Teenagers and adults who want to learn to fly in a living room need a mini quadcopter toy drone that fits in the palm, starts in seconds and does no harm when it drifts slowly into a wall or a chair. The pilot must see which way the nose points from across a dim room. There is no camera. It flies indoors in calm air, takes off from a table and lands on it.

An existing handset and USB charger go in the same box. The handset works in the licence-free 2.4 GHz band. The charger serves one rechargeable 3.7 V lithium pack through a polarised two-pole connector of 2.0 mm pitch. Owners will buy spare packs, so the pack must go in and out by hand without tools.

The buyer is a toy maker that moulds its own plastics and assembles by hand. Its moulds may have one side slide at most, and its presses do not reliably fill broad sections thinner than 0.7 mm. Its assemblers use hand screwdrivers and ordinary soldering irons, so every joint must be within easy reach when it is made.

| Need | Target or limit |
|---|---|
| Yearly volume | 200,000 |
| Greatest span, over everything | 150 mm |
| Height on the table | 28 mm |
| Flying mass with battery | 25 g |
| Flight on one charge | 6 minutes |
| Supply | 3.7 V, 5 W mean in flight |
| Lift with the battery half used | at least 1.5 times the flying mass |
| Radio range indoors | 15 m |
| Force to insert or remove the battery | 10 N at most |

The designer's answer:

**How big a rotor the room allows**

Span, mass and the 5 W pull against each other, so I start with the rotors. I plan for 22 g, which leaves 3 g in hand. Each rotor then lifts 5.5 g, or 0.054 N, in hover. A 45 mm disc has an area of 1,590 mm², and its ideal power is 0.054^1.5 / √(2 × 1.2 × 0.00159) = 0.20 W. Small thick blades waste more than half of what they get, so I count on 0.45 W at the shaft: 0.24 mN m at 17,800 rpm.

Ideal power goes with the inverse of the diameter. Propellers of 30 mm would make a smaller toy but need half as much power again. Propellers of 55 mm, with the same gaps between discs and out to the guards, would bring the span to about 158 mm. I keep 45 mm and put the shafts 38.5 mm from the centre. Neighbouring shafts are then 54.4 mm apart, which leaves 9.4 mm between the discs.

**Motors and cell**

A coreless brushed motor of 6 × 15 mm gives 0.57 mN m an ampere through 2.3 ohm. Hover takes 0.42 A for the torque and a little for friction, say 0.47 A, at about 2.1 V. Four motors therefore take 4.0 W, and 1.0 W of the budget is left for manoeuvres, losses and electronics. The motor is rated for 0.3 mN m, so it hovers within its rating. Flat out it gives about 0.42 mN m, which is for bursts only.

Brushless motors would need a bridge of six switches each, 24 in all, where a brushed one needs a single MOSFET. A gear stage would add a shaft and bearings to every arm for torque that I don't need. The propellers go straight on the 0.8 mm shafts, with opposite hands on the two diagonals so that their torques cancel.

A cell of 150 mAh holds 0.555 Wh, or 6.7 minutes at 5 W. One of 100 mAh would last 4.4 minutes. One of 250 mAh would weigh about 7.5 g and bring the craft to 25 g, where an estimated 35 g of lift makes only 1.4 times the mass. I take the 150 mAh pouch, 27 × 17 × 7 mm with its protection strip. At 30C it gives 4.5 A. Four stalled motors would draw 6.4 A, so the controller has to hold their sum to 4 A.

**Board as frame, or shells as frame**

The circuit board could be the airframe. To reach the motors it would need a panel 63 mm square, against 28 mm for a board that stays in the body, and it would still need a cover, guards and a battery holder. I choose two moulded shells that meet at 13 mm above the table, with a small board between them.

The upper shell is ABS with a 0.9 mm wall. It is stiff and glossy, and carries the dome, the motor caps and the guards in one moulding. The lower shell is PP, because it has to spring in two places: at the battery latch and at the prongs that steady the motors. It needs one slide, for the battery bay; the upper shell needs none.

Each arm must bend as one beam, not as two loose halves. A spigot on each leg, 7.6 mm across and 0.8 mm high, enters the cap above it. Jaws on the lower arm stand on both sides of a rib under the upper deck. A 0.5 mm lip runs round most of the waist. Six 1.2 × 3.5 mm screws go in from below, one outside each pod and two at the waist. Each passes 0.9 mm of lower shell and has 2.6 mm left in the upper one.

**Holding a motor without a bracket**

Each motor drops into a hollow leg. Slots leave prongs that grip the can by 0.03 to 0.09 mm on the diameter and let cooling air in. A TPE foot under the motor has a pip that pushes the can's bevelled shoulder into a matching cone in the cap. The cone centres the motor and takes the thrust. The hub's 3.8 mm foot turns 0.3 mm above a 4.6 mm hole in the cap, so it clears the rim even if the shaft drops a little.

**The battery bay**

A door would be one more piece to lose. Instead, a tongue cut from the bay's floor presses the cell against the roof, and a 0.8 mm barb stands behind it. With 0.3 mm of preload, and a pouch 0.1 mm deeper than its taped end, the tongue moves 1.2 mm as a cell passes. It is about 1.5 mm thick at its root, 13.5 mm from the barb's crest, so the strain is 1.5 × 1.5 × 1.2 / 13.5² = 1.5%. That is about 19 MPa in PP; in ABS it would be over 30. Both faces of the barb slope, so the cell pushes in and pulls out by a tab of its tape. The bay is 7.8 mm high at its closed end, which lets the pouch swell by a tenth.

**Guards, blades and lights**

Each guard is a bowed rod on a stalk. In plan the rod's middle clears the blade tips by 4.4 mm and its end balls by 3.3 mm. A head-on push of 1 N at the middle acts 6.3 mm above the level stalk and gives about 12 MPa there, so the stalk bears roughly 3 N.

Left open, the 51 mm between two guards would let a slim chair leg reach the blades. A straight rod of 1.6 mm therefore joins each ball to the next guard's, in the same moulding. A leg that pushes its middle with 1 N bends it by at most 53 / 4 = 13 N mm, or 33 MPa; I allow 35 in ABS. A wall pushes both balls of a joining rod alike, so it hardly braces them, and the guards' own rods must bear that push. With 1 N on a ball, 17 mm away, a rod of 1.35 mm would reach about 70 MPa. Mine is 1.8 mm thick, a little less where it bends most, and reaches about 32 MPa. All this adds 0.6 g.

The propellers are PP. At its thickest point each blade section keeps 0.75 mm or more out to 19 mm radius and thins only toward the tip, because of the 0.7 mm filling limit. Thinner blades would lift more.

LEDs at the four arm roots, blue in front and red behind, show the heading. One PS window in each arm carries the light to two strips on its shoulders.

**Wires and the order of work**

Motor leads climb a slot in the leg, run in a hollow keel under the arm and end on top of the board. They can be soldered with the board seated and the upper shell still off. The supply leads are soldered through the board and leave at the tail, where the shells pinch them over two small teeth. A 30 mm quarter-wave antenna curls under the plastic dome.

Feet go into the lower shell first, then motors, board and two O-rings on its pegs. The pegs are off centre, so the board fits nose forward only. After soldering, the upper shell comes down with its windows already clipped in, and the screws follow. Propellers, cell and plug come last. For repair, the propellers pull off and six screws open the body.

**Check against the brief**

- Volume, 200,000: suits moulded pieces. One slide in the lower shell, none elsewhere: met.
- Span: met, 134 mm over opposite guards, where 150 is allowed.
- Height: met, 25.4 mm of 28, to the tops of the guard balls.
- Mass: met, about 22 g against 25: 21.2 g of pieces, the rest in wires, solder and the board's parts.
- Flight: 6.7 minutes to an empty cell, 6.0 if a tenth is left in it. That is at the full 5 W, with the guards' rods in the mass, and has no time in reserve. The cell's own loss, 1.35² × 0.16 = 0.3 W, cuts it to 6.3 and 5.7 minutes. With a tenth left that misses the 6, so the mean draw must come down to 4.7 W or the cell must grow; to be tested.
- Filling: the shells' broad walls are over 0.7 mm; the blades, which thin to 0.55 mm at the tip, are to be tested.
- Supply: 3.7 V met, through a polarised two-pole plug of 2.0 mm pitch; the 5 W mean is to be tested. The buyer must still give the charger's polarity and current.
- Lift at half charge: estimated at 35 g or more, 1.59 times the mass; to be tested.
- Radio range: to be tested. The handset's protocol, which the board's radio has to speak, is to be asked for.
- Battery force: estimated at 3 to 5 N; to be tested.
- Heading seen across a dim room: to be tested.
- Start in seconds: not shown; the time from plugging in to a link with the handset must be measured.
- Table: the feet hold the belly 1.4 mm clear of it; take-off and landing are to be tested.
- Slow touch: to be tested, against a wall and a slim chair leg. At 0.5 m/s the craft carries 0.5 × 0.022 × 0.5² = 2.8 mJ. Nose first, a wall meets two balls, which give an estimated 3.6 mm a newton each. They stop the craft in 3.2 mm with 0.9 N each, at 28 MPa, and the blades are 5.7 mm from the wall at first touch. The balls themselves then use up nearly all of the 3.3 mm by which they clear the tips in plan, though they sit a little higher, so the test must be run with the propellers turning. Arm first, one stalk takes the whole touch; whether that stays under its 3 N has yet to be worked out. A leg at the middle of a joining rod takes about 0.9 N too, at 31 MPa. About 1 N on a ball is the limit, so a crash can break the rods. The melt from two guards meets in each joining rod: midway at the nose and tail, but nearer the front guard at the sides, since the shell is gated at its tail. The weld may be weaker there, so the test must push there as well.

Some other weak spots stay open. An arm yields at an estimated 10 N, at the window corners, so a hard fall can kink it; the deck needs more thickness there. The hub's grip needs a core pin ground to 0.01 mm. The 2.0 mm connector is over its steady rating in full-throttle bursts; its contacts' heating must be worked out, and the firmware must keep the bursts short enough for it. The O-rings sit ahead of the waist screws and may lift the nose seam by about 0.2 mm; the lip covers that, but each ring then presses with nearer 3 N than 6 N, and a softer ring or less squeeze is needed to close the seam. There is no switch, so the plug is the disconnect. The current limit and the stop on a jammed rotor depend on firmware still to be written. This last one I don't accept in a toy on sale: held rotors can overheat their motors and the cell, so the firmware must be written, then tested with one rotor held and with all four. It has to cut all four motors within half a second of a jam: flat out, a held winding takes 1.6² × 2.3 = 5.9 W and warms by roughly 75 °C a second.

design.py (build123d, millimetres) builds the pieces and their assembly, and ends with product, the parts list, where each made piece names the folder of its shop programs. Its other words: bodies: what moves as one, the first standing still; joins: how the copies of a body hold; joints: a tree, each at 0 in the pose drawn; cables: drawn only; order: each copy with the way it comes from, and how far; show: about six seconds of the product at work; yearly: how many are made in a year; spec: the ratings, loads, sizes and flows of such a product; drives: what moves each axis; tools: tool points with their payload; balances: it walks, flies, swims or balances. Part 1 of 2:

FILE: design.py
"""Palm-sized toy quadcopter: two moulded shells, four coreless motors, one board and one lithium-polymer cell.

The shells, board and cell are drawn with the nose along +X and the floor at z = 0.
What belongs to one arm is drawn along +X: r runs out from the centre, s across the arm.
"""
import functools
import math
from itertools import accumulate

from build123d import *

# ---- Layout
HEADING = 225  # the nose in the product
ARM = 38.5  # centre to rotor axis
# Each rotor: direction of its arm from the nose, hand (+1 anticlockwise, type A), blades' angle to the arm.
ROTORS = {"front left": (45, -1, 89), "rear left": (135, 1, 88), "rear right": (225, -1, 91), "front right": (315, 1, 92)}
ARM_ANGLES = [angle for angle, _, _ in ROTORS.values()]
SEAM = 13  # the shells meet here
DRAFT = 1
LEAD_IN = 0.3

# ---- Upper shell
WALL = 0.9
SKIRT = 0.5  # upright band between the seam and the bevelled flank
# Along an arm: r, half width at the seam, half width at the crease, height of the deck.
ARM_ROWS = [(17.5, 5.5, 2.2, 16.2), (22, 4, 1.4, 15.8), (27.5, 3.4, 1.2, 15.4), (33, 3.2, 1.2, 15.2), (44, 3.2, 1.2, 15.2)]
NOSE_WAIST, SIDE_WAIST, TAIL_WAIST = (15.2, 12.4), (13.3, 10.9), (14.7, 12.3)  # centre to the seam and to the crease, between two arms
WAISTS = (NOSE_WAIST, SIDE_WAIST, TAIL_WAIST, SIDE_WAIST)
DECK_CROWN, DECK_WAIST = 17.2, 16.8
CREASE_R = 1.2
CANOPY_Z, CANOPY_HALF, CANOPY_RISE = 14.5, 10.2, 5.5
CANOPY_PLAN = [(12.8, 0), (11.3, 4.4), (8.3, 7.4), (4, 9.5), (-1, CANOPY_HALF), (-7, 9.1), (-11, 6.8), (-12.6, 4.5), (-13.6, 0)]
PAD_RISE = 0.25
CENTRE_PAD = [(8.4, 0), (6, 2.3), (0, 2.8), (-7, 2.7), (-12.8, 2)]  # one edge, nose to tail
SIDE_PAD_INNER = [(5.9, 3.7), (0, 3.75), (-5, 3.9), (-8.2, 5.4)]
SIDE_PAD_OUTER = [(4.4, 5.7), (0, 6.7), (-4.5, 6.2)]
PANEL_RISE = 0.35
PANEL = [(7, 5.6), (10.2, 8.9), (7.6, 11.4), (7, 12.8)]  # front edge, canopy to flank
PANEL_WAIST = 12.1
COLLAR_RISE, CHEVRON_R, CHEVRON_SWEEP = 0.2, 30, 2.6
STUD_R, STUD_D, STUD_TOP, STUD_DIMPLE = 28.3, 1.7, 15.65, 0.7
RING_D, RING_TOP_D, RING_TOP = 9, 8.6, 15.8
CAP_D, CAP_FOOT, CAP_TOP, CAP_HOLE = 6.8, 16.4, 17.6, 4.6
CAP_PLAY = 0.3  # round the motor's can, which the cap's conical shoulder centres
LUG_R, LUG_D, LUG_NECK, LUG_TOP, LUG_BOTTOM = 44.2, 3, 2.3, 16.7, 12.1
SPINE_W, SPINE_FROM, SPINE_FULL = 0.9, 18.6, 21  # a rib between each arm's windows, down to the seam; its inner end is sloped

# ---- Where the shells lock together
LAP_PLAY = 0.1  # on each side
SPIGOT_D, SPIGOT_H = 7.6, 0.8  # each leg enters its cap, which makes the arm's halves bend as one
LIP_INSET, LIP_T, LIP_H, LIP_LEAN, LIP_END_R = 0.9, 0.8, 0.5, 0.2, 17.3  # round the waist, in a rebate of the upper shell
JAW_FROM, JAW_H = 28.3, 0.7  # beyond the windows the channel's walls rise on both sides of the spine
GATE_W, GATE_RELIEF_W, GATE_RELIEF_H = 2.4, 3.4, 0.6  # the upper shell is gated under its tail, where the lower rim is let down to clear the stub

# ---- Guards, moulded with the upper shell; they fend off a slow touch, and are too slender to stop a crash
STALK_Z, STALK_BEND = 15.5, 50  # level as far as r = STALK_BEND
STALK_ROOT, STALK_END, STALK_EDGE = (2.3, 1.3), (1.5, 1.05), 0.4  # width and thickness, edge radius
BLEND, BLEND_TO = (2.7, 2), 47.6  # the stalk swells to this width and thickness inside the lug
WEB_FROM, WEB_END_W, WEB_T = 55.5, 5.2, 0.8
ROD_R, ROD_Z, ROD_D, ROD_END_D = 66.3, 21.8, 1.8, 1.4  # the rod's middle; it tapers toward the balls
BALL_R, BALL_S, BALL_Z, BALL_D = 57.1, 19.6, 24.2, 2.4
LINK_D = 1.6  # a straight rod from each ball to the next guard's keeps slim chair legs out

# ---- Light windows
STRIP = [(17.3, 1.6), (26.6, 1.05), (27.5, 2.5), (20, 3), (18.5, 3.8), (17.4, 3.1)]
STRIP_CORNER, STRIP_SUNK, STRIP_DRAFT = 0.5, 0.1, 1.5
STRIP_PLAY, BRIDGE_PLAY = 0.1, 0.1  # on each side of a strip, and under the deck
BRIDGE_FROM, BRIDGE_TO, BRIDGE_Z, BRIDGE_W = 19.8, 26, 13.6, 5  # joins the two strips over the motor leads
FORK_PAD_L, FORK_GRIP = 0.8, 0.09  # the bridge is forked, and two pads at its end pinch the spine
FORK_FROM, FORK_R = 18, 1.4  # the fork's root: a wide round, since it stays spread and PS crazes at a notch
PIPE_FROM, PIPE_TO, PIPE_Z, PIPE_LAND, PIPE_W = 14.8, 17.4, 14.5, 0.2, 2.2  # reaches over the LED and ends in a 45 degree mirror face

# ---- Lower shell
TRAY_WALL = 0.8
TRAY_Z, TRAY_FLAT_R, TRAY_TIP_Z, TRAY_EDGE = 11.3, 18, 12, 0.6
KEEL_W, KEEL_ENDS = 3, ((12, 9), (35.5, 10.8))  # a hollow keel under each arm: r and underside at the bay and at the leg
CHANNEL_FROM = 15.4  # its hollow carries the motor leads
BAY_NOSE, BAY_L, BAY_W, BAY_Z, BAY_EDGE = 15, 29.3, 19.8, 2, 0.4
BAY_ROOM_W, BAY_ROOM_H, BAY_FLOOR, BAY_DRAFT = 17.5, 7.8, 1.05, 0.5  # at its closed end: room for the pouch to swell by a tenth
VENT_X, VENT_W = 7, 7  # from here to the closed end the floor is open; behind it the roof is, over the barb's width
# A tongue of the floor holds the cell against the roof, and a barb behind it. Both slopes cam, so the cell is pushed in and pulled out by hand
LATCH_ROOT, LATCH_TIP, LATCH_W, LATCH_SLIT = 0, -16.3, 11, 1.1  # 2.6 N a millimetre at the barb
LATCH_Z, LATCH_TIP_Z = 1.4, 1.8  # its underside; the thick root meets the table before a hand's press overloads the arms
LATCH_PRELOAD, LATCH_SEAT_L = 0.3, 2  # drawn unbent, into the cell's taped end
BARB_W, BARB_H, BARB_ANGLE, BARB_LAND, BARB_TIP_Z = 4.4, 0.8, 60, 0.4, 3.5  # lets go at a pull of 3 to 5 N
LEG_D, LEG_KNEE_D, LEG_KNEE, LEG_TIP_D, LEG_TIP = 8.6, 8.2, 2, 7.2, 0.2
SLOT_ANGLE, SLOT_TOP, SLOT_W = 29, 8.1, 1.3  # either side of square to the arm
GRIP_BAND, MOTOR_GRIP, GRIP_DRAFT = (2.7, 5.5), 0.09, 0.6  # here the prongs spring on the motor's can and steady it
SEAT_D, SEAT_MOUTH_D = 6.15, 6.3  # clear of the can above the band
WIRE_SLOT_W, WIRE_SLOT_R = 1.3, 33
LEAD_Y, LEAD_POCKET_W, LEAD_POCKET_X = -4.7, 3.4, -3  # room for the supply leads and the shunt under the board
LEAD_NOTCH_W, LEAD_NOTCH_X, LEAD_PINCH = 2.6, -12.8, 0.15  # the shells pinch the leads here
TOOTH_X, TOOTH_W, TOOTH_H = (-13.4, -14.5), 0.6, 0.25  # two teeth bite into their jackets and take their pull
POST_AT, POST_D = [(2, 8.8), (2, -8.8)], 2.6  # off centre, so the board fits nose forward only
PEG_D, PEG_TOP, PEG_PLAY = 1.1, 15.6, 0.2
REST_AT, REST_D = [(10.5, 0), (-10.5, 4.5)], 1.4
RIB_R, RIB_T = (20, 25), 0.8  # cross ribs back the windows
WAIST_SCREW_AT = [(-4.5, 11.3), (-4.5, -11.3)]
BOSS_D, WAIST_POST_D, COUNTERBORE_D = 2.6, 4, 2.6

# ---- Foot
FOOT_D, FOOT_H, FOOT_FLANGE_D, FOOT_FLANGE_T = 4.4, 1, 5.8, 0.7
PIP_D, PIP_H = 2, 0.3  # squeezed flat by the motor, which it presses into the cap with about 1 N

# ---- Motor: coreless, size 0615 with a 0.8 mm shaft; sizes from its rear face
MOTOR_Z = FOOT_H + FOOT_FLANGE_T
MOTOR_D, MOTOR_L, NOSE_D, NOSE_H, CAN_WALL, CAN_EDGE = 6, 15, 2.6, 0.5, 0.3, 0.4
CAN_L = MOTOR_L - NOSE_H
END_CAP_D, END_CAP_H, END_CAP_LIP, END_CAP_FLOOR, END_CAP_BORE = 5.85, 2.6, 1, 0.8, 4.2
TUBE_D, BUSH_D, BUSH_L, TUBE_Z = 2, 1.5, 1.5, 4.2
MAGNET_D, MAGNET_L = 4.2, 9
COIL_D, COIL_BORE, COIL_Z, COIL_L, COIL_DISC = 5.1, 4.5, 3.2, 10.2, 0.9
COMMUTATOR_D, COMMUTATOR_Z, BRUSH_D = 1.3, 1.3, 0.16
SHAFT_D, SHAFT_OUT, SHAFT_PLAY = 0.8, 5.4, 0.03

# ---- Propeller, from the hub's underside
HUB_Z = 17.9
HUB_D, HUB_FOOT_D, HUB_BAND, HUB_H, HUB_TIP_D = 4, 3.8, (2.9, 5.2), 6.5, 1.6
HUB_GRIP, HUB_RELIEF_D, HUB_VENT_D = 0.08, 1, 0.5  # the bore's three flats come from a pin ground to 0.01
PROP_D, BLADE_Z = 45, 4.1
# Along a blade: radius, width seen from above, pitch angle, greatest thickness; except at the tip no thinner than the 0.7 mm wall that PP is moulded to
BLADE_ROWS = [(1, 3.1, 30, 1), (3, 3.6, 28.5, 0.95), (5, 4.2, 26.5, 0.9), (7, 4.9, 24, 0.85), (9, 5.5, 21.5, 0.82), (11, 5.9, 19, 0.8), (13, 6, 16.5, 0.78),
              (15, 5.9, 14.5, 0.76), (17, 5.5, 13, 0.75), (19, 4.7, 11.5, 0.75), (20.6, 3.7, 11, 0.72), (21.8, 2.4, 10.5, 0.68), (PROP_D / 2, 0.8, 10, 0.55)]
BLADE_CAMBER, BLADE_TAIL = 0.05, 0.22  # a share of the chord; the trailing edge's land
# The aerofoil: share of the chord from the round nose, and share of the greatest thickness there
AEROFOIL = [(0.015, 0.42), (0.06, 0.74), (0.16, 0.95), (0.35, 1), (0.65, 1), (0.87, 0.76)]

# ---- Board
BOARD_L, BOARD_W, BOARD_T = 25, 22, 0.8
TONGUE_R, TONGUE_W, BOARD_CORNER = 17, 6, 0.5
BOARD_HOLE_D, BOARD_NOTCH_D = 1.3, 3
ORING_BORE, ORING_CORD, ORING_SQUEEZE = 1, 1, 0.25  # one on each peg holds the board down with about 6 N
MOTOR_PAD_R, MOTOR_PAD_S, LED_R = 15.6, 1.85, 15.2  # on top, where the iron reaches them with the board seated
SUPPLY_HOLE_AT, SUPPLY_HOLE_D = [(-11.1, -5.3), (-8.5, -4.35)], 1  # plus and minus: the leads are soldered through the board
ANTENNA_AT = (11, 0.1)

# ---- Cell, connector, screws and wires
CELL_L, CELL_W, CELL_H, CELL_EDGE = 27, 17, 7, 1.2  # pouch 701725 with its protection strip
CELL_TAPE, TAPE_STEP = 3.5, 0.1  # the taped end
TAB_L, TAB_W, TAB_T, TAB_Z = 7, 6, 0.2, -1.3  # a tail of the tape to pull it out by
CELL_LEAD_Y, CELL_LEAD_Z = 1, 0.8
POLE_PITCH = 2  # Molex 51005 plug and 51006 socket
PLUG_W, PLUG_H, PLUG_L, PLUG_OUT, PLUG_GRIP = 5.2, 3, 8, 2, 0.04
SOCKET_W, SOCKET_H, SOCKET_L, SOCKET_TAIL = 6.8, 4.4, 12.5, (5, 3.2, 5)
SLEEVE_L, SLEEVE_WALL = 4, 0.3
CONNECTOR_AT, CONNECTOR_WAY = (22.4, 26, 7.5), (0.3, -0.94, -0.07)
SCREW_D, SCREW_L, SCREW_HEAD_D, SCREW_HEAD_H = 1.2, 3.5, 2.3, 1
PILOT_D, PILOT_L, PILOT_CONE, SCREW_HOLE_D = 0.95, 3.2, 0.6, 1.5
MOTOR_WIRE_D, SUPPLY_WIRE_D, CELL_WIRE_D = 0.5, 1.2, 1.1  # 32 AWG, 26 AWG in silicone, 26 AWG in thin PVC

ON_BASE = (Align.CENTER, Align.CENTER, Align.MIN)
ARM_PLANE = Plane.XZ.rotated((0, 0, ARM_ANGLES[0]))
BOARD_TOP = SEAM + BOARD_T
BAY_FRONT = BAY_NOSE - 1
BAY_TOP = TRAY_Z + TRAY_WALL - 0.1
BAY_MID = BAY_Z + BAY_FLOOR + BAY_ROOM_H / 2
BAY_REAR = BAY_NOSE - BAY_L
CELL_PLACE = Location((BAY_FRONT, 0, BAY_MID + (BAY_ROOM_H - CELL_H) / 2), (0, BAY_DRAFT, 0))  # against the roof
BARB_X, _, CELL_HEEL = (CELL_PLACE * Pos(-CELL_L, 0, TAPE_STEP - CELL_H / 2)).position
LATCH_SEAT_Z = CELL_HEEL + LATCH_PRELOAD
BARB_CREST = BARB_X - BARB_H / math.tan(math.radians(BARB_ANGLE))
CHANNEL_W = SPINE_W + 2 * LAP_PLAY
BOSS_Z = BOARD_TOP + ORING_CORD - ORING_SQUEEZE
HUB_BORE_L = MOTOR_Z + MOTOR_L + SHAFT_OUT - HUB_Z


def on_arms(r=0, z=0):
    """A place on each of the four arms, with X along the arm."""
    return [Rot(0, 0, angle) * Pos(r, 0, z) for angle in ARM_ANGLES]


def screw_places(z):
    """One screw at each pod's lug and one at each side of the waist."""
    return [*on_arms(LUG_R, z), *(Pos(x, y, z) for x, y in WAIST_SCREW_AT)]


def waist_bosses(width):
    """The plan of a boss round each waist screw, run out into the flank."""
    with BuildSketch() as plan:
        with Locations(*[(x, y + math.copysign(width / 2, y)) for x, y in WAIST_SCREW_AT]):
            SlotCenterToCenter(width, width, rotation=90)
    return plan.sketch


def turned(profile):
    """A solid of revolution about Z from (radius, z) corners."""
    with BuildPart() as solid:
        with BuildSketch(Plane.XZ):
            with BuildLine():
                Polyline(*profile, close=True)
            make_face()
        revolve(axis=Axis.Z)
    return solid.part


def flank_edge(waist, z=None, inset=0):
    """The concave curve between two arms, facing +X: at the seam, or where the bevel passes the height z."""
    def across(seam, crease, deck):
        return seam if z is None else seam + (crease - seam) * (z - SEAM - SKIRT) / (deck - SEAM - SKIRT)

    def spots(widths, middle):
        left = [Vector(row[0], -s).rotate(Axis.Z, 45) for row, s in zip(ARM_ROWS, widths)]
        return [*(Vector(p.X, -p.Y) for p in reversed(left)), Vector(middle, 0), *left]

    seam = spots([row[1] for row in ARM_ROWS], waist[0])
    steps = [0, *accumulate((b - a).length for a, b in zip(seam, seam[1:]))]
    return Edge.make_spline(spots([across(*row[1:]) - inset for row in ARM_ROWS], across(*waist, DECK_WAIST) - inset), parameters=steps)


def outline(inset=0, waists=WAISTS):
    """The X-shaped plan at the seam."""
    flanks = [flank_edge(waist, inset=inset).rotate(Axis.Z, 90 * k) for k, waist in enumerate(waists)]
    tips = [Edge.make_line(a @ 1, b @ 0) for a, b in zip(flanks, flanks[1:] + flanks[:1])]
    return Face(Wire(flanks + tips))


def bevel(waist, wall):
    """What the sloping flank takes off between two arms; with a wall, the flank's inner face."""
    shift = 0.75 * wall
    with BuildPart() as cutter:
        for z in (SEAM - 1, DECK_CROWN + 1):
            with BuildSketch(Plane.XY.offset(z - shift)):
                with BuildLine():
                    edge = flank_edge(waist, z, shift)
                    add(edge)
                    Polyline(edge @ 1, (2 * ARM, 0), edge @ 0)
                make_face()
        loft(ruled=True)
    return cutter.part


@functools.cache
def hull(wall=0, waists=WAISTS):
    """The crowned X of the upper shell as one solid; with a wall, the room inside it."""
    deck = [(0, DECK_CROWN), (SIDE_WAIST[1], DECK_WAIST), *((row[0], row[3]) for row in ARM_ROWS[:-1]), (ARM, ARM_ROWS[-1][3])]
    with BuildPart() as solid:
        with BuildSketch(ARM_PLANE):
            with BuildLine():
                top = Spline(*[(r, z - wall) for r, z in deck], tangents=[(1, 0), (1, 0)])
                Polyline(top @ 1, (ARM, SEAM), (0, SEAM), top @ 0)
            make_face()
        revolve(axis=Axis.Z)
        if wall <= 0:
            extrude(outline(wall, waists), amount=2 * DECK_CROWN, both=True, mode=Mode.INTERSECT)
        for k, waist in enumerate(waists):
            add(bevel(waist, wall), rotation=(0, 0, 90 * k), mode=Mode.SUBTRACT)
        if wall <= 0:
            crown = solid.faces().filter_by(GeomType.REVOLUTION).sort_by(Axis.Z)[-1]
            fillet(crown.edges().sort_by(SortBy.LENGTH)[-4:], CREASE_R - wall)
    return solid.part


@functools.cache
def canopy(wall=0):
    """The egg-shaped dome; with a wall, the room under it."""
    half = CANOPY_HALF - wall
    with BuildPart() as egg:
        with BuildSketch():
            with BuildLine():
                side = Spline(*[(x * (1 - wall / CANOPY_PLAN[0][0]), y * half / CANOPY_HALF) for x, y in CANOPY_PLAN], tangents=[(0, 1), (0, -1)], tangent_scalars=(1, 1))
                Line(side @ 1, side @ 0)
            make_face()
        revolve(axis=Axis.X, revolution_arc=180)
        scale(by=(1, 1, (CANOPY_RISE - wall) / half), about=(0, 0, 0))
    return egg.part.moved(Pos(0, 0, CANOPY_Z))


def mirrored(points):
    return [(x, -y) for x, y in points]


def canopy_pads():
    """Three raised stripes along the dome."""
    with BuildPart() as pads:
        with BuildSketch(Plane.XY.offset(DECK_WAIST - 1)):
            with BuildLine():
                Spline(*CENTRE_PAD)
                Spline(*mirrored(CENTRE_PAD))
                Line(CENTRE_PAD[-1], mirrored(CENTRE_PAD)[-1])
            make_face()
            with BuildLine():
                Spline(*SIDE_PAD_INNER)
                Spline(SIDE_PAD_INNER[0], *SIDE_PAD_OUTER, SIDE_PAD_INNER[-1])
            mirror(make_face(), about=Plane.XZ)
        extrude(amount=CANOPY_RISE)
        add(canopy(-PAD_RISE), mode=Mode.INTERSECT)
    return pads.part


def side_panels():
    """A raised panel on each side of the dome, folded over the crease."""
    rear = [(-x, y) for x, y in PANEL]
    with BuildPart() as panels:
        with BuildSketch(Plane.XY.offset(SEAM + SKIRT)):
            with BuildLine():
                Polyline(*reversed(rear), *PANEL)
                ThreePointArc(PANEL[-1], (0, PANEL_WAIST), rear[-1])
            mirror(make_face(), about=Plane.XZ)
        extrude(amount=CANOPY_RISE)
        add(hull().moved(Pos(0, 0, PANEL_RISE)), mode=Mode.INTERSECT)
    return panels.part


def collars():
    """Each arm steps up at a chevron before it meets its pod."""
    half = RING_D / 2
    with BuildPart() as collar:
        with BuildSketch(Plane.XY.offset(SEAM - 1)):
            with Locations(*on_arms()):
                Polygon((CHEVRON_R, 0), (CHEVRON_R + CHEVRON_SWEEP, -half), (ARM - 1, -half), (ARM - 1, half), (CHEVRON_R + CHEVRON_SWEEP, half), align=None)
        extrude(amount=CANOPY_RISE)
        add(hull(-COLLAR_RISE), mode=Mode.INTERSECT)
    return collar.part


def stalk_arc():
    """The rising part of a guard's stalk, in the arm's upright plane."""
    return Edge.make_tangent_arc((STALK_BEND, 0, STALK_Z), (1, 0, 0), (ROD_R, 0, ROD_Z))


@functools.cache
def guard():
    """Stalk, flared web, rod and balls of one guard."""
    rise = stalk_arc()
    stations = [Plane((r, 0, STALK_Z), (0, 1, 0), (1, 0, 0)) for r in (LUG_R + LUG_D / 4, (LUG_R + STALK_BEND) / 2)]
    stations += [Plane(rise @ (k / 6), (0, 1, 0), rise % (k / 6)) for k in range(7)]
    with BuildPart() as solid:
        for k, plane in enumerate(stations):
            slim = (k / (len(stations) - 1)) ** 2
            with BuildSketch(plane):
                RectangleRounded(*(a + (b - a) * slim for a, b in zip(STALK_ROOT, STALK_END)), STALK_EDGE)
        loft()
        for r, size in ((LUG_R, BLEND), (BLEND_TO, [side - 0.2 for side in STALK_ROOT])):
            with BuildSketch(Plane((r, 0, STALK_Z), (0, 1, 0), (1, 0, 0))):
                RectangleRounded(*size, STALK_EDGE)
        loft()
        with BuildPart() as web:
            with BuildSketch(stations[2]):
                Rectangle(2 * WEB_END_W, WEB_T)
            sweep(path=rise)
            with BuildSketch():
                with BuildLine():
                    Polyline((WEB_FROM, -STALK_END[0] / 2), (ROD_R - ROD_D / 4, -WEB_END_W / 2), (ROD_R - ROD_D / 4, WEB_END_W / 2), (WEB_FROM, STALK_END[0] / 2), close=True)
                make_face()
            extrude(amount=BALL_Z, mode=Mode.INTERSECT)
        balls = [(BALL_R, side * BALL_S, BALL_Z) for side in (-1, 1)]
        bow = Edge.make_three_point_arc(balls[0], (ROD_R, 0, ROD_Z), balls[1])
        for k in range(9):
            with BuildSketch(Plane(bow @ (k / 8), x_dir=bow.normal(), z_dir=bow % (k / 8))):
                Circle((ROD_END_D + (ROD_D - ROD_END_D) * math.sin(math.pi * k / 8) ** 2) / 2)
        loft()
        with Locations(*balls):
            Sphere(BALL_D / 2)
    return solid.part


def lug(z0, z1):
    """The screw lug on the outer side of a pod: a round boss on a narrower neck."""
    with BuildPart() as solid:
        with BuildSketch(Plane.XY.offset(z0)) as plan:
            with Locations((LUG_R, 0)):
                Circle(LUG_D / 2)
                Rectangle(LUG_R - ARM, LUG_NECK, align=(Align.MAX, Align.CENTER))
            fillet([v for v in plan.vertices() if ARM + MOTOR_D / 2 < v.X < LUG_R], LUG_D / 4)
        extrude(amount=z1 - z0)
    return solid.part


@functools.cache
def motor_cap():
    """The top of one pod: ring, stepped cap, screw lug and guard."""
    with BuildPart() as cap:
        with BuildSketch(Plane.XZ) as profile:
            with BuildLine():
                Polyline((0, SEAM), (RING_D / 2, SEAM), (RING_TOP_D / 2, RING_TOP), (CAP_D / 2 + 0.1, CAP_FOOT), (CAP_D / 2, CAP_TOP), (0, CAP_TOP), close=True)
            make_face()
            fillet([v for v in profile.vertices() if v.X > 0 and v.Y in (RING_TOP, CAP_TOP)], 0.35)
        revolve(axis=Axis.Z)
    with BuildPart() as solid:
        add(lug(SEAM, LUG_TOP))
        fillet(solid.edges().group_by(Axis.Z)[-1], 0.6)
        with Locations((ARM, 0)):
            add(cap.part)
        add(guard())
    return solid.part


@functools.cache
def upper_skin():
    """The upper shell's outside, solid."""
    with BuildPart() as skin:
        add(hull())
        add(side_panels())
        add(collars())
        add(canopy())
        add(canopy_pads())
        with Locations(*on_arms()):
            add(motor_cap())
        with Locations(*[Rot(0, 0, 45) * place for place in on_arms((BALL_R + BALL_S) / math.sqrt(2), BALL_Z)]):
            Cylinder(LINK_D / 2, (BALL_R - BALL_S) * math.sqrt(2), rotation=(90, 0, 0))
        with Locations(*on_arms(STUD_R)):
            add(turned([(0, SEAM + 1), (STUD_D / 2, SEAM + 1), (STUD_D / 2, STUD_TOP - 0.15), (STUD_D / 2 - 0.15, STUD_TOP), (STUD_DIMPLE / 2 + 0.1, STUD_TOP), (STUD_DIMPLE / 2 - 0.1, STUD_TOP - 0.15), (0, STUD_TOP - 0.15)]))
    return skin.part


def strips(grow=0):
    """The two light strips of one arm, as upright bars that narrow toward the top."""
    with BuildPart() as bars:
        for z in (SEAM, DECK_CROWN):
            inset = (z - SEAM) * math.tan(math.radians(STRIP_DRAFT)) - grow
            with BuildSketch(Plane.XY.offset(z)) as plan:
                Polygon(*STRIP, align=None)
                if inset:
                    offset(amount=-inset, kind=Kind.INTERSECTION)
                fillet(plan.vertices(), STRIP_CORNER - inset)
        loft(ruled=True)
        mirror(about=Plane.XZ)
    return bars.part


def spine():
    """The rib under one arm's deck, with a lead-in along its edge."""
    half, root = SPINE_W / 2, SPINE_W / 2 + (DECK_CROWN - SEAM) * math.tan(math.radians(DRAFT / 2))
    side = [(half - LEAD_IN / 2, SEAM), (half, SEAM + LEAD_IN), (root, DECK_CROWN)]
    with BuildPart() as rib:
        with BuildSketch(Plane.YZ.offset(SPINE_FROM)):
            Polygon(*side, *((-s, z) for s, z in reversed(side)), align=None)
        extrude(amount=ARM - SPINE_FROM)
        with BuildSketch(Plane.XZ):
            Polygon((SPINE_FROM, SEAM), (SPINE_FULL, SEAM), (SPINE_FROM, PIPE_Z), align=None)
        extrude(amount=SPINE_W, both=True, mode=Mode.SUBTRACT)
    return rib.part


def waist_plug(play=0):
    """What the lip encloses above the seam; with play, the rebate for it."""
    with BuildPart() as solid:
        loft([Pos(0, 0, SEAM) * outline(LIP_INSET - 1.5 * play), Pos(0, 0, SEAM + LIP_H + play) * outline(LIP_INSET + LIP_LEAN - 1.5 * play)], ruled=True)
        Cylinder(LIP_END_R + 2 * play, 2 * SEAM, align=ON_BASE, mode=Mode.INTERSECT)
    return solid.part


@functools.cache
def upper_room():
    """All that is hollow in the upper shell: the room and rebate less spines, bosses and the leads' pad, then motor seats, window openings and pilot holes."""
    seat, shoulder = (MOTOR_D + CAP_PLAY) / 2, MOTOR_Z + CAN_L
    bore, bore_top = SPIGOT_D / 2 + LAP_PLAY, SEAM + SPIGOT_H + LAP_PLAY
    with BuildPart() as room:
        add(hull(WALL))
        add(canopy(WALL))
        add(waist_plug(LAP_PLAY))
        with Locations(*on_arms()):
            add(spine(), mode=Mode.SUBTRACT)
        with BuildSketch(Plane.XY.offset(SEAM)):
            add(waist_bosses(BOSS_D))
            with Locations((LEAD_NOTCH_X, LEAD_Y)):
                Rectangle(BOSS_D, LEAD_NOTCH_W, align=(Align.MAX, Align.CENTER))
        extrude(amount=DECK_CROWN - SEAM, mode=Mode.SUBTRACT)
        with Locations(*POST_AT):
            add(turned([(0, BOSS_Z), (POST_D / 2, BOSS_Z), (POST_D / 2 + 0.1, CANOPY_Z + CANOPY_RISE), (0, CANOPY_Z + CANOPY_RISE)]), mode=Mode.SUBTRACT)
            socket = (PEG_D + PEG_PLAY) / 2
            add(turned([(0, SEAM), (socket + 0.1, SEAM), (socket + 0.1, BOSS_Z), (socket, BOSS_Z + LEAD_IN), (socket, PEG_TOP + 0.4), (0, PEG_TOP + 0.4)]))
        with Locations(*on_arms(ARM)):
            add(turned([(0, SEAM), (bore + 0.02, SEAM), (bore, bore_top), (seat + LEAD_IN, bore_top), (seat + 0.03, bore_top + LEAD_IN), (seat, shoulder - CAN_EDGE - CAP_PLAY / 2),
                        (MOTOR_D / 2 - CAN_EDGE, shoulder), (CAP_HOLE / 2 + 0.05, shoulder), (CAP_HOLE / 2, CAP_TOP + 1), (0, CAP_TOP + 1)]))
        with Locations(*on_arms()):
            add(strips())
        with Locations(*screw_places(SEAM)):
            add(turned([(0, 0), (SCREW_D / 2, 0), (PILOT_D / 2, LEAD_IN), (PILOT_D / 2, PILOT_L - PILOT_CONE), (PILOT_D / 4, PILOT_L), (0, PILOT_L)]))
    return room.part


def make_upper_shell():
    with BuildPart() as shell:
        add(upper_skin())
        add(upper_room(), mode=Mode.SUBTRACT)
    return shell.part


def bridge_underside():
    return [(PIPE_FROM, PIPE_Z), (PIPE_TO, PIPE_Z), (BRIDGE_FROM, BRIDGE_Z), (BRIDGE_TO, BRIDGE_Z)]


def bridge_plan():
    """Narrow between the motor pads, then forked round the spine. The fork's pads are closer than the spine is wide."""
    clear, pad, pad_from = SPINE_W / 2 + LEAD_IN / 2, (SPINE_W - FORK_GRIP) / 2, BRIDGE_TO - FORK_PAD_L
    outer = [(PIPE_FROM, PIPE_W / 2), (MOTOR_PAD_R + 1, PIPE_W / 2), (PIPE_TO + 0.4, BRIDGE_W / 2), (BRIDGE_TO, BRIDGE_W / 2)]
    inner = [(BRIDGE_TO, pad), (pad_from, pad), (pad_from - LEAD_IN, clear), (FORK_FROM + FORK_R, FORK_R)]
    with BuildSketch() as plan:
        with BuildLine():
            Polyline(*reversed(mirrored(outer + inner)), *outer, *inner)
            ThreePointArc(inner[-1], (FORK_FROM, 0), mirrored(inner)[-1])
        make_face()
    return plan.sketch


def make_window():
    """Two frosted strips on a forked bridge, pushed onto the arm's spine. Its tongue turns the light of the LED below into the strips."""
    even = (SIDE_WAIST,) * 4
    mirror_z = PIPE_Z + PIPE_LAND
    with BuildPart() as window:
        add(strips(-STRIP_PLAY))
        add(hull(0, even).moved(Location((0, 0, -STRIP_SUNK), (0, 0, 45))), mode=Mode.INTERSECT)
        with BuildPart():
            with BuildSketch(Plane.XZ):
                Polygon(*bridge_underside(), (BRIDGE_TO, DECK_CROWN), (PIPE_FROM + DECK_CROWN - mirror_z, DECK_CROWN), (PIPE_FROM, mirror_z), align=None)
            extrude(amount=BRIDGE_W / 2, both=True)
            extrude(bridge_plan(), amount=DECK_CROWN, both=True, mode=Mode.INTERSECT)
            add(hull(WALL + BRIDGE_PLAY, even), rotation=(0, 0, 45), mode=Mode.INTERSECT)
    return window.part


def tray(wall=0):
    """The shallow X that closes the arms from below; with a wall, its hollow."""
    with BuildPart() as solid:
        with BuildSketch(ARM_PLANE):
            with BuildLine():
                floor = Spline((0, TRAY_Z + wall), (TRAY_FLAT_R / 2, TRAY_Z + wall), (TRAY_FLAT_R, TRAY_Z + wall + 0.05), (ARM, TRAY_TIP_Z + wall), tangents=[(1, 0), (1, 0.04)])
                Polyline(floor @ 1, (ARM, SEAM), (0, SEAM), floor @ 0)
            make_face()
        revolve(axis=Axis.Z)
        extrude(outline(wall), amount=2 * SEAM, both=True, mode=Mode.INTERSECT)
        if not wall:
            belly = solid.faces().filter_by(GeomType.REVOLUTION).sort_by(Axis.Z)[0]
            fillet(belly.edges().sort_by(SortBy.LENGTH)[-4:], TRAY_EDGE)
    return solid.part


def keel(hollow=False):
    """The tapering keel under one arm, or the channel in it."""
    (r0, z0), (r1, z1) = KEEL_ENDS
    start, half, top = (CHANNEL_FROM, CHANNEL_W / 2, SEAM) if hollow else (r0, KEEL_W / 2, TRAY_TIP_Z + TRAY_WALL / 2)
    with BuildPart() as solid:
        for r in (start, r1):
            bottom = z0 + (z1 - z0) * (r - r0) / (r1 - r0) + hollow * TRAY_WALL
            narrow = half - (top - bottom) * math.tan(math.radians(DRAFT / 2 if hollow else DRAFT))
            with BuildSketch(Plane.YZ.offset(r)) as section:
                Polygon((-narrow, bottom), (narrow, bottom), (half, top), (-half, top), align=None)
                fillet(section.vertices().group_by(Axis.Y)[0], 0.2 if hollow else TRAY_EDGE)
        loft(ruled=True)
    return solid.part


def channel_walls(start, z0, z1):
    """One block for both walls of an arm's channel, from start to the leg's wire slot."""
    with BuildPart() as solid:
        with Locations((start, 0, z0)):
            Box(WIRE_SLOT_R - start, CHANNEL_W + 2 * RIB_T, z1 - z0, align=(Align.MIN, Align.CENTER, Align.MIN))
    return solid.part


@functools.cache
def lip_gaps():
    """What the lip leaves free: the room inside it, the waist screws' bosses, and the tail from the leads to the roof's opening."""
    with BuildPart() as solid:
        extrude(outline(LIP_INSET + LIP_T), amount=2 * SEAM, both=True)
        extrude(waist_bosses(WAIST_POST_D), amount=2 * SEAM)
        with Locations((0, LEAD_Y - LEAD_POCKET_W / 2)):
            Box(2 * TAIL_WAIST[0], BARB_W - LEAD_Y + LEAD_POCKET_W / 4, 2 * SEAM, align=(Align.MAX, Align.MIN, Align.MIN))
    return solid.part


def latch():
    """The tongue's tapering underside, run out past the bay's mouth, and its thick root across the floor."""
    floor = BAY_Z + TRAY_WALL - 0.05
    with BuildPart() as solid:
        with BuildSketch(Plane.XZ):
            Polygon((LATCH_TIP, LATCH_TIP_Z), (LATCH_ROOT, LATCH_Z), (LATCH_ROOT, BAY_MID), (BAY_REAR, BAY_MID), (BAY_REAR, floor + 0.1), (LATCH_TIP, floor + 0.1), align=None)
        extrude(amount=LATCH_W / 2, both=True)
        with BuildSketch(Plane.XY.offset(BAY_Z)):
            with Locations(((VENT_X + LATCH_ROOT) / 2 - 1, 0)):
                RectangleRounded(VENT_X - LATCH_ROOT + 1, BAY_ROOM_W, 1)
        extrude(amount=LATCH_Z - BAY_Z, taper=10 * DRAFT)
    return solid.part


def barb():
    """On the tongue's end: the seat that presses on the cell's taped end, the catch behind it, and the lead-in ramp."""
    seat, top = BARB_X + LATCH_SEAT_L, LATCH_SEAT_Z + BARB_H
    with BuildPart() as solid:
        with BuildSketch(Plane.XZ):
            Polygon((seat + LATCH_SEAT_Z - BAY_Z, BAY_Z), (seat, LATCH_SEAT_Z), (BARB_X, LATCH_SEAT_Z), (BARB_CREST, top), (BARB_CREST - BARB_LAND, top),
                    (LATCH_TIP, BARB_TIP_Z), (LATCH_TIP, BAY_Z), align=None)
        extrude(amount=BARB_W / 2, both=True)
    return solid.part


@functools.cache
def lower_skin():
    """The lower shell's outside, solid: battery bay with its latch, tray, keels, legs and lugs."""
    with BuildPart() as leg:
        with BuildSketch(Plane.XZ):
            with BuildLine():
                side = Line((LEG_D / 2, SEAM), (LEG_KNEE_D / 2, LEG_KNEE))
                toe = TangentArc(side @ 1, (LEG_TIP_D / 2, LEG_TIP), tangent=side % 1)
                Polyline(toe @ 1, (0, LEG_TIP), (0, SEAM), side @ 0)
            make_face()
        revolve(axis=Axis.Z)
    with BuildPart() as skin:
        with BuildSketch(Plane.XY.offset(BAY_TOP)) as bay:
            with Locations((BAY_NOSE - BAY_L / 2, 0)):
                Rectangle(BAY_L, BAY_W)
            fillet(bay.vertices().group_by(Axis.X)[-1], BAY_EDGE + 0.4)
        extrude(amount=BAY_Z - BAY_TOP, taper=DRAFT)
        fillet(skin.edges().group_by(Axis.Z)[0].sort_by(Axis.X)[1:], BAY_EDGE)
        add(latch())
        add(barb())
        add(tray())
        with Locations(*on_arms(ARM)):
            add(leg.part)
        with Locations(*on_arms()):
            add(lug(LUG_BOTTOM, SEAM))
            add(keel())
    return skin.part


@functools.cache
def lower_room():
    """What is hollowed from above: the tray less its lip, posts, rests and ribs, then channels, motor seats, wire slots, screw holes, the supply leads' way and the gate's relief."""
    grip = [((MOTOR_D - MOTOR_GRIP) / 2 + (z - GRIP_BAND[0]) * math.tan(math.radians(GRIP_DRAFT)), z) for z in (FOOT_H, GRIP_BAND[1])]
    with BuildPart() as room:
        add(tray(TRAY_WALL))
        with BuildPart(mode=Mode.SUBTRACT):
            Cylinder(LIP_END_R, SEAM, align=ON_BASE)
            add(lip_gaps(), mode=Mode.SUBTRACT)
        extrude(waist_bosses(WAIST_POST_D), amount=2 * SEAM, mode=Mode.SUBTRACT)
        with Locations(Pos(0, 0, TRAY_Z)):
            with Locations(*on_arms(ARM)):
                Cylinder(ARM - WIRE_SLOT_R + LEAD_IN, SEAM, align=ON_BASE, mode=Mode.SUBTRACT)
            with Locations(*POST_AT):
                Cylinder(POST_D / 2, SEAM, align=ON_BASE, mode=Mode.SUBTRACT)
            with Locations(*REST_AT):
                Cylinder(REST_D / 2, SEAM, align=ON_BASE, mode=Mode.SUBTRACT)
            with Locations(*[place for r in RIB_R for place in on_arms(r)]):
                Box(RIB_T, 2 * ARM_ROWS[0][1], SEAM, align=ON_BASE, mode=Mode.SUBTRACT)
        with Locations(*on_arms()):
            add(channel_walls(RIB_R[0], TRAY_Z, SEAM), mode=Mode.SUBTRACT)
            add(keel(hollow=True))
        with Locations(*on_arms(ARM)):
            add(turned([(0, LEG_TIP), (FOOT_D / 2, LEG_TIP), (FOOT_D / 2 + 0.02, FOOT_H), *grip, (SEAT_D / 2, GRIP_BAND[1] + 2 * LEAD_IN),
                        (SEAT_MOUTH_D / 2, SEAM), (0, SEAM)]))
        with BuildPart(mode=Mode.PRIVATE) as slot:
            with BuildSketch(Plane.YZ.offset(WIRE_SLOT_R)):
                with Locations((0, MOTOR_Z)):
                    Polygon((-WIRE_SLOT_W / 2, 0), (WIRE_SLOT_W / 2, 0), (WIRE_SLOT_W / 2 + 0.15, SEAM - MOTOR_Z), (-WIRE_SLOT_W / 2 - 0.15, SEAM - MOTOR_Z), align=None)
            extrude(amount=ARM - WIRE_SLOT_R)
        with Locations(*on_arms()):
            add(slot.part)
        with Locations(*screw_places(LUG_BOTTOM)):
            Cylinder(SCREW_HOLE_D / 2, SEAM - LUG_BOTTOM, align=ON_BASE)
        with Locations((LEAD_POCKET_X, LEAD_Y, SEAM)):
            Box(LEAD_POCKET_X - LEAD_NOTCH_X, LEAD_POCKET_W, SUPPLY_WIRE_D, align=(Align.MAX, Align.CENTER, Align.MAX))
            Box(TAIL_WAIST[0], LEAD_NOTCH_W, SUPPLY_WIRE_D - LEAD_PINCH, align=(Align.MAX, Align.CENTER, Align.MAX))
        with BuildSketch(Plane.XZ.offset(-LEAD_Y)):
            with Locations(*[(x, SEAM - SUPPLY_WIRE_D + LEAD_PINCH) for x in TOOTH_X]):
                Trapezoid(TOOTH_W, TOOTH_H, 60, align=(Align.CENTER, Align.MIN))
        extrude(amount=LEAD_NOTCH_W / 2, both=True, mode=Mode.SUBTRACT)
        with Locations((-TAIL_WAIST[0], 0, SEAM)):
            Box(3 * TRAY_WALL, GATE_RELIEF_W, GATE_RELIEF_H, align=(Align.CENTER, Align.CENTER, Align.MAX))
    return room.part


def hatch(z0=BAY_MID):
    """The opening in the bay's roof, through which the tongue's top and the barb's slopes are formed."""
    with BuildPart() as slot:
        with Locations((VENT_X, 0, z0)):
            Box(VENT_X - BARB_CREST + BARB_LAND / 2, BARB_W, SEAM - z0, align=(Align.MAX, Align.CENTER, Align.MIN))
    return slot.part


@functools.cache
def lower_slots():
    """What is opened from below: four slots in each leg, the vent, the slits beside the latch, the barb's hollow and the waist screws' counterbores."""
    with BuildPart() as slot:
        with BuildSketch(Plane.YZ.offset(FOOT_D / 2 - 0.3)) as profile:
            Polygon((-SLOT_W / 2 - 0.15, 0), (SLOT_W / 2 + 0.15, 0), (SLOT_W / 2, SLOT_TOP), (-SLOT_W / 2, SLOT_TOP), align=None)
            fillet(profile.vertices().group_by(Axis.Y)[-1], 0.4)
        extrude(amount=LEG_D / 2)
    with BuildPart() as slots:
        with Locations(*[place * Rot(0, 0, side + way * SLOT_ANGLE) for place in on_arms(ARM) for side in (90, 270) for way in (1, -1)]):
            add(slot.part)
        with BuildSketch():
            with Locations(((VENT_X + BAY_FRONT) / 2, 0)):
                RectangleRounded(BAY_FRONT - VENT_X, VENT_W, 1)
            with Locations((LATCH_TIP, 0)), GridLocations(0, LATCH_W + LATCH_SLIT, 1, 2):
                SlotOverall(2 * (LATCH_ROOT - LATCH_TIP), LATCH_SLIT)
            with Locations((BARB_X, 0)):
                RectangleRounded(BARB_W - 1, BARB_W - 2, 0.5)
        extrude(amount=BARB_TIP_Z)
        with Locations(*WAIST_SCREW_AT):
            Cylinder(COUNTERBORE_D / 2, LUG_BOTTOM, align=ON_BASE)
    return slots.part


@functools.cache
def bay_room(length=BAY_L + 3):
    """The cell's room, open to the rear, less the barb."""
    with BuildPart() as room:
        with BuildSketch(Plane.YZ.offset(BAY_FRONT)):
            with Locations((0, BAY_MID)):
                RectangleRounded(BAY_ROOM_W, BAY_ROOM_H, 0.4)
        extrude(amount=-length, taper=-BAY_DRAFT)
        add(barb(), mode=Mode.SUBTRACT)
    return room.part


@functools.cache
def lower_keys():
    """What stands above the seam: the waist's lip, each arm's jaws and spigot, and two pegs.
    The pegs locate the board, its O-rings and the upper shell's bosses, which squeeze the rings when the screws are home."""
    bore, rim, top, ease = SEAT_MOUTH_D / 2, SPIGOT_D / 2, SEAM + SPIGOT_H, LEAD_IN / 2
    with BuildPart() as arm:
        with Locations((ARM, 0)):
            add(turned([(bore, SEAM), (rim, SEAM), (rim - 0.02, top - LEAD_IN), (rim - ease, top), (bore + ease, top), (bore + 0.02, top - LEAD_IN)]))
            Box(SPIGOT_D, WIRE_SLOT_W + LEAD_IN, 2 * top, align=(Align.MAX, Align.CENTER, Align.MIN), mode=Mode.SUBTRACT)
        with BuildSketch(Plane.YZ.offset(JAW_FROM)):
            inner, outer = CHANNEL_W / 2, CHANNEL_W / 2 + RIB_T
            Polygon((inner, SEAM), (outer, SEAM), (outer - ease, SEAM + JAW_H), (inner + ease, SEAM + JAW_H), (inner + 0.01, SEAM + JAW_H - LEAD_IN), align=None)
            mirror(about=Plane.YZ)
        extrude(amount=WIRE_SLOT_R - JAW_FROM, dir=(1, 0, 0))
    with BuildPart() as keys:
        add(waist_plug())
        add(lip_gaps(), mode=Mode.SUBTRACT)
        with Locations(*on_arms()):
            add(arm.part)
        with Locations(*POST_AT):
            add(turned([(0, SEAM), (PEG_D / 2, SEAM), (PEG_D / 2, PEG_TOP - LEAD_IN), (PEG_D / 2 - 0.15, PEG_TOP), (0, PEG_TOP)]))
    return keys.part


def make_lower_shell():
    with BuildPart() as shell:
        add(lower_skin())
        add(lower_room(), mode=Mode.SUBTRACT)
        add(lower_slots(), mode=Mode.SUBTRACT)
        add(bay_room(), mode=Mode.SUBTRACT)
        add(hatch(), mode=Mode.SUBTRACT)
        add(lower_keys())
    return shell.part


def make_foot():
    """A landing damper: its flange lies between the leg's ledge and the motor, and its pip takes up the motor's end play."""
    with BuildPart() as foot:
        Cylinder(FOOT_D / 2, FOOT_H, align=ON_BASE)
        fillet(foot.edges().sort_by(Axis.Z)[0], 0.5)
        with Locations((0, 0, FOOT_H)):
            Cylinder(FOOT_FLANGE_D / 2, FOOT_FLANGE_T, align=ON_BASE)
        with Locations((0, 0, MOTOR_Z)):
            Cone(PIP_D / 2 + PIP_H / 2, PIP_D / 2, PIP_H, align=ON_BASE)
    return foot.part


def camber_point(row, y, lift=0):
    """A point across a blade's station, lift above its camber line; the leading edge is at +y."""
    _, width, pitch, _ = row
    return y, BLADE_Z + lift + y * math.tan(math.radians(pitch)) + BLADE_CAMBER * width * (0.5 - (2 * y / width) ** 2)


@functools.cache
def blade():
    """One twisted, cambered blade along +X, for an anticlockwise rotor: round at the nose, fine at the tail."""
    with BuildPart() as solid:
        for row in BLADE_ROWS:
            radius, width, _, thick = row
            stations = [*((share, depth * thick) for share, depth in AEROFOIL), (1, BLADE_TAIL)]
            back, face = ([camber_point(row, width * (0.5 - share), way * depth / 2) for share, depth in stations] for way in (1, -1))
            steps = [math.sqrt(share) for share, _ in stations]
            with BuildSketch(Plane.YZ.offset(radius)):
                with BuildLine():
                    add(Edge.make_spline([*reversed(back), camber_point(row, width / 2), *face], parameters=[*(1 - t for t in reversed(steps)), 1, *(1 + t for t in steps)]))
                    Line(face[-1], back[-1])
                make_face()
        loft()
    return solid.part


def hub_bore():
    """Seat for the motor's shaft. It bites into three flats, which yield into the corners between them and so spare the hub.
    There is a lead-in below; above, the shaft stops against the step to the vent."""
    flat = (SHAFT_D - HUB_GRIP) / 2
    with BuildPart() as bore:
        with BuildSketch():
            RegularPolygon(flat, 3, major_radius=False)
            Circle(HUB_RELIEF_D / 2, mode=Mode.INTERSECT)
        extrude(amount=HUB_BORE_L)
        Cone(flat + LEAD_IN, flat - 0.05, LEAD_IN + 0.05, align=ON_BASE)
        Cylinder(HUB_VENT_D / 2, HUB_H, align=ON_BASE)
    return bore.part


@functools.cache
def propeller_skin():
    with BuildPart() as prop:
        with BuildSketch(Plane.XZ):
            with BuildLine():
                side = Polyline((0, 0), (HUB_FOOT_D / 2, 0), (HUB_D / 2, HUB_BAND[0]), (HUB_D / 2, HUB_BAND[1]))
                dome = TangentArc(side @ 1, (HUB_TIP_D / 2, HUB_H), tangent=(0, 1))
                Polyline(dome @ 1, (0, HUB_H), (0, 0))
            make_face()
        revolve(axis=Axis.Z)
        with PolarLocations(0, 2):
            add(blade())
    return prop.part


def make_propeller_a():
    with BuildPart() as prop:
        add(propeller_skin())
        add(hub_bore(), mode=Mode.SUBTRACT)
    return prop.part


def make_propeller_b():
    with BuildPart() as prop:
        add(make_propeller_a())
        mirror(about=Plane.XZ, mode=Mode.REPLACE)
    return prop.part


def board_plan():
    """A rectangle with a tongue into each arm for its LED and motor pads, notched round the waist screws' bosses."""
    with BuildSketch() as plan:
        Rectangle(BOARD_L, BOARD_W)
        with Locations(*on_arms(TONGUE_R / 2)):
            Rectangle(TONGUE_R, TONGUE_W)
        with Locations(*WAIST_SCREW_AT):
            Circle(BOARD_NOTCH_D / 2, mode=Mode.SUBTRACT)
        fillet(plan.vertices(), BOARD_CORNER)
    return plan.sketch


def make_board():
    with BuildPart() as board:
        extrude(board_plan(), amount=BOARD_T)
        with Locations(*POST_AT):
            Hole(BOARD_HOLE_D / 2)
        with Locations(*SUPPLY_HOLE_AT):
            Hole(SUPPLY_HOLE_D / 2)
    return board.part


def make_board_ring():
    with BuildPart() as ring:
        Torus((ORING_BORE + ORING_CORD) / 2, ORING_CORD / 2)
    return ring.part

def make_motor_can():
    """Plated steel can with the tube that carries the magnet and the bushes."""
    bore = MOTOR_D / 2 - CAN_WALL
    return turned([(bore, END_CAP_LIP), (MOTOR_D / 2, END_CAP_LIP), (MOTOR_D / 2, CAN_L - CAN_EDGE), (MOTOR_D / 2 - CAN_EDGE, CAN_L), (NOSE_D / 2, CAN_L), (NOSE_D / 2, MOTOR_L), (BUSH_D / 2, MOTOR_L),
                   (BUSH_D / 2, TUBE_Z), (TUBE_D / 2, TUBE_Z), (TUBE_D / 2, CAN_L - CAN_WALL), (bore - CAN_WALL, CAN_L - CAN_WALL), (bore, CAN_L - 2 * CAN_WALL)])


def sleeve(outside, bore, length):
    with BuildPart() as solid:
        Cylinder(outside / 2, length, align=ON_BASE)
        Hole(bore / 2)
    return solid.part


def make_motor_magnet():
    return sleeve(MAGNET_D, TUBE_D, MAGNET_L)


def make_motor_bush():
    return sleeve(BUSH_D, SHAFT_D + SHAFT_PLAY, BUSH_L)


def make_motor_end_cap():
    """Plastic end cap with the two wire brushes that bear on the commutator."""
    with BuildPart() as cap:
        add(turned([(0, 0), (END_CAP_D / 2, 0), (END_CAP_D / 2, END_CAP_LIP), (MOTOR_D / 2 - CAN_WALL, END_CAP_LIP), (MOTOR_D / 2 - CAN_WALL, END_CAP_H), (END_CAP_BORE / 2, END_CAP_H), (END_CAP_BORE / 2, END_CAP_FLOOR), (0, END_CAP_FLOOR)]))
        for way in (1, -1):
            with Locations((way * (END_CAP_BORE / 4 - 0.1), way * (COMMUTATOR_D + BRUSH_D) / 2, (COMMUTATOR_Z + END_CAP_H) / 2)):
                Cylinder(BRUSH_D / 2, END_CAP_BORE / 2 + 0.6, rotation=(0, 90, 0))
    return cap.part


def make_motor_rotor():
    """Shaft, commutator and the self-supporting winding that turns round the magnet."""
    top, disc = MOTOR_L + SHAFT_OUT, COIL_Z + COIL_DISC
    return turned([(0, END_CAP_FLOOR), (SHAFT_D / 2, END_CAP_FLOOR + 0.2), (SHAFT_D / 2, COMMUTATOR_Z), (COMMUTATOR_D / 2, COMMUTATOR_Z), (COMMUTATOR_D / 2, COIL_Z), (COIL_D / 2, COIL_Z), (COIL_D / 2, COIL_Z + COIL_L),
                   (COIL_BORE / 2, COIL_Z + COIL_L), (COIL_BORE / 2, disc), (SHAFT_D / 2, disc), (SHAFT_D / 2, top - 0.1), (SHAFT_D / 2 - 0.1, top), (0, top)])


def make_cell():
    """Foil pouch along -X from its front end; the protection strip lies under the tape at the rear, which ends in a pull tab."""
    with BuildPart() as cell:
        with BuildSketch(Plane.YZ):
            RectangleRounded(CELL_W, CELL_H, CELL_EDGE)
        extrude(amount=CELL_TAPE - CELL_L)
        with BuildSketch(Plane.YZ.offset(CELL_TAPE - CELL_L)):
            RectangleRounded(CELL_W - 2 * TAPE_STEP, CELL_H - 2 * TAPE_STEP, CELL_EDGE)
        extrude(amount=-CELL_TAPE)
        fillet(cell.edges().group_by(Axis.X)[0] + cell.edges().group_by(Axis.X)[-1], 0.4)
        with BuildSketch(Plane.XY.offset(TAB_Z)):
            with Locations((-CELL_L, 0)):
                RectangleRounded(2 * TAB_L, TAB_W, 1.5)
        extrude(amount=TAB_T)
    return cell.part


def plug_section(play=0):
    """Two chamfered corners key the plug."""
    with BuildSketch() as section:
        Rectangle(PLUG_W + play, PLUG_H + play)
        chamfer(section.vertices().group_by(Axis.Y)[0], 0.6)
    return section.sketch


def make_socket():
    """The craft's two-pole housing along +X from its wire end."""
    width, height, tail = SOCKET_TAIL
    with BuildPart() as socket:
        with BuildSketch(Plane.YZ):
            RectangleRounded(width, height, 0.4)
        extrude(amount=tail)
        with BuildSketch(Plane.YZ.offset(tail)):
            RectangleRounded(SOCKET_W, SOCKET_H, 0.5)
        extrude(amount=SOCKET_L - tail)
        with BuildSketch(Plane.YZ.offset(SOCKET_L)):
            add(plug_section(-PLUG_GRIP))
        extrude(amount=PLUG_OUT - PLUG_L, mode=Mode.SUBTRACT)
        with Locations(*[(tail - 0.8, side * POLE_PITCH / 2, height / 2) for side in (1, -1)]):
            Box(1, 0.8, 1.6, mode=Mode.SUBTRACT)      # windows for the contacts' lances
    return socket.part


def make_plug():
    """The cell's two-pole housing along +X from its nose."""
    with BuildPart() as plug:
        with BuildSketch(Plane.YZ):
            add(plug_section())
        extrude(amount=PLUG_L)
        chamfer(plug.edges().group_by(Axis.X)[0], 0.2)
        with Locations((PLUG_L - 0.5, 0, 0)):
            Box(1, PLUG_W + 1, PLUG_H + 0.6)          # grip
        with Locations(*[(PLUG_L / 2, side * POLE_PITCH / 2, PLUG_H / 2) for side in (1, -1)]):
            Box(1.2, 0.8, 1.2, mode=Mode.SUBTRACT)    # windows for the contacts' lances
    return plug.part


def make_plug_sleeve():
    """Heat-shrink sleeve that gathers the cell's leads behind the plug."""
    ends = ((0, PLUG_W, PLUG_H), (SLEEVE_L, 2 * (CELL_WIRE_D + SLEEVE_WALL) + 0.5, CELL_WIRE_D + 2 * SLEEVE_WALL + 0.3))
    with BuildPart() as solid:
        for wall, mode in ((0, Mode.ADD), (SLEEVE_WALL, Mode.SUBTRACT)):
            for x, width, height in ends:
                with BuildSketch(Plane.YZ.offset(x)):
                    RectangleRounded(width - 2 * wall, height - 2 * wall, 0.9 - wall)
            loft(mode=mode)
    return solid.part


def make_screw():
    """Pan head thread-forming screw with a cross recess."""
    with BuildPart() as screw:
        add(turned([(0, -SCREW_L), (0.1, -SCREW_L), (SCREW_D / 2, 0.8 * SCREW_D - SCREW_L), (SCREW_D / 2, 0), (SCREW_HEAD_D / 2, 0), (SCREW_HEAD_D / 2, SCREW_HEAD_H), (0, SCREW_HEAD_H)]))
        fillet(screw.edges().filter_by(GeomType.CIRCLE).sort_by(Axis.Z)[-1], 0.5)
        with Locations((0, 0, SCREW_HEAD_H)):
            for angle in (0, 90):
                Box(SCREW_D, 0.3, SCREW_HEAD_H, rotation=(0, 0, angle), mode=Mode.SUBTRACT)
    return screw.part


CRAFT = Rot(0, 0, HEADING)
CONNECTOR = Plane(CONNECTOR_AT, x_dir=CONNECTOR_WAY, z_dir=Vector(CONNECTOR_WAY).cross(Vector(0, 0, 1)).cross(Vector(CONNECTOR_WAY))).location


def placed(r=0, z=0):
    """A place on each arm, in the product."""
    return [CRAFT * place for place in on_arms(r, z)]


def rotor_places(hand):
    return [place * Rot(0, 0, angle) for place, (_, way, angle) in zip(placed(ARM, HUB_Z), ROTORS.values()) if way == hand]


if __name__ == "__main__":
    window, foot, screw, ring = make_window(), make_foot(), make_screw(), make_board_ring()
    can, magnet, bush, end_cap, rotor = make_motor_can(), make_motor_magnet(), make_motor_bush(), make_motor_end_cap(), make_motor_rotor()
    propeller_a, propeller_b = make_propeller_a(), make_propeller_b()
    assembly = Compound(children=[
        CRAFT * make_upper_shell(),  # Upper shell-1
        CRAFT * make_lower_shell(),  # Lower shell-1
        *[place * window for place in placed()],  # Window
        *[place * foot for place in placed(ARM)],  # Foot
        CRAFT * Pos(0, 0, SEAM) * make_board(),  # Board-1
        *[CRAFT * Pos(x, y, (BOARD_TOP + BOSS_Z) / 2) * ring for x, y in POST_AT],  # Board ring
        *[place * can for place in placed(ARM, MOTOR_Z)],  # Motor can
        *[place * end_cap for place in placed(ARM, MOTOR_Z)],  # Motor end cap
        *[place * magnet for place in placed(ARM, MOTOR_Z + TUBE_Z + 0.2)],  # Motor magnet
        *[place * bush for z in (TUBE_Z, MOTOR_L - BUSH_L) for place in placed(ARM, MOTOR_Z + z)],  # Motor bush
        *[place * rotor for place in placed(ARM, MOTOR_Z)],  # Motor rotor
        *[place * propeller_a for place in rotor_places(1)],  # Propeller A
        *[place * propeller_b for place in rotor_places(-1)],  # Propeller B
        *[CRAFT * place * Rot(180, 0, 0) * screw for place in screw_places(LUG_BOTTOM)],  # Screw
        CRAFT * CELL_PLACE * make_cell(),  # Cell-1
        CONNECTOR * make_socket(),  # Supply socket-1
        CONNECTOR * Pos(SOCKET_L + PLUG_OUT - PLUG_L, 0, 0) * make_plug(),  # Cell plug-1
        CONNECTOR * Pos(SOCKET_L + PLUG_OUT, 0, 0) * make_plug_sleeve(),  # Plug sleeve-1
    ])


def along(place, *stations):
    """A cable's stations, each a point and a direction in the frame of place."""
    turn = Location((0, 0, 0), place.orientation)
    return [["airframe", tuple((place * Pos(point)).position), tuple((turn * Pos(way)).position.normalized())] for point, way in stations]


def motor_lead(place, side):
    """From the end cap, up the leg's slot, along the keel's channel and up over the board's edge to its pad."""
    s, wall, pad_z = side * MOTOR_WIRE_D / 2, ARM - MOTOR_D / 2, BOARD_TOP + MOTOR_WIRE_D / 2
    return along(place, ((wall + 0.1, s, MOTOR_Z + 0.4), (-1, 0, 0.8)), ((wall - 0.7, s, MOTOR_Z + 2.6), (0, 0, 1)), ((wall - 0.7, s, SEAM - 2.9), (0, 0, 1)), ((WIRE_SLOT_R - 0.2, s, SEAM - 0.9), (-1, 0, 0)),
                 ((SPINE_FULL + 1, s, SEAM - 1.2), (-1, 0, 0)), ((SPINE_FROM + 0.4, 1.2 * s, SEAM + 0.1), (-1, side * 0.1, 0.8)),
                 ((TONGUE_R, side * 0.9, pad_z + 0.05), (-1, side * 0.6, 0)), ((MOTOR_PAD_R, side * MOTOR_PAD_S, pad_z), (-1, side * 0.6, 0)))


def supply_lead(side, *arch):
    """From its hole in the board, flat under it, out between the teeth in the tail and round to the socket."""
    z, y = SEAM - SUPPLY_WIRE_D / 2, LEAD_Y - side * (LEAD_NOTCH_W - SUPPLY_WIRE_D) / 2
    inside = [(*SUPPLY_HOLE_AT[side < 0], z), (TOOTH_X[0], y, z + LEAD_PINCH), (-TAIL_WAIST[0] - 0.6, y, z + LEAD_PINCH)]
    return [*along(CRAFT, *((point, (-1, 0, 0)) for point in inside)), *along(Location(), *arch), *along(CONNECTOR, ((0, side * POLE_PITCH / 2, 0), (1, 0, 0)))]
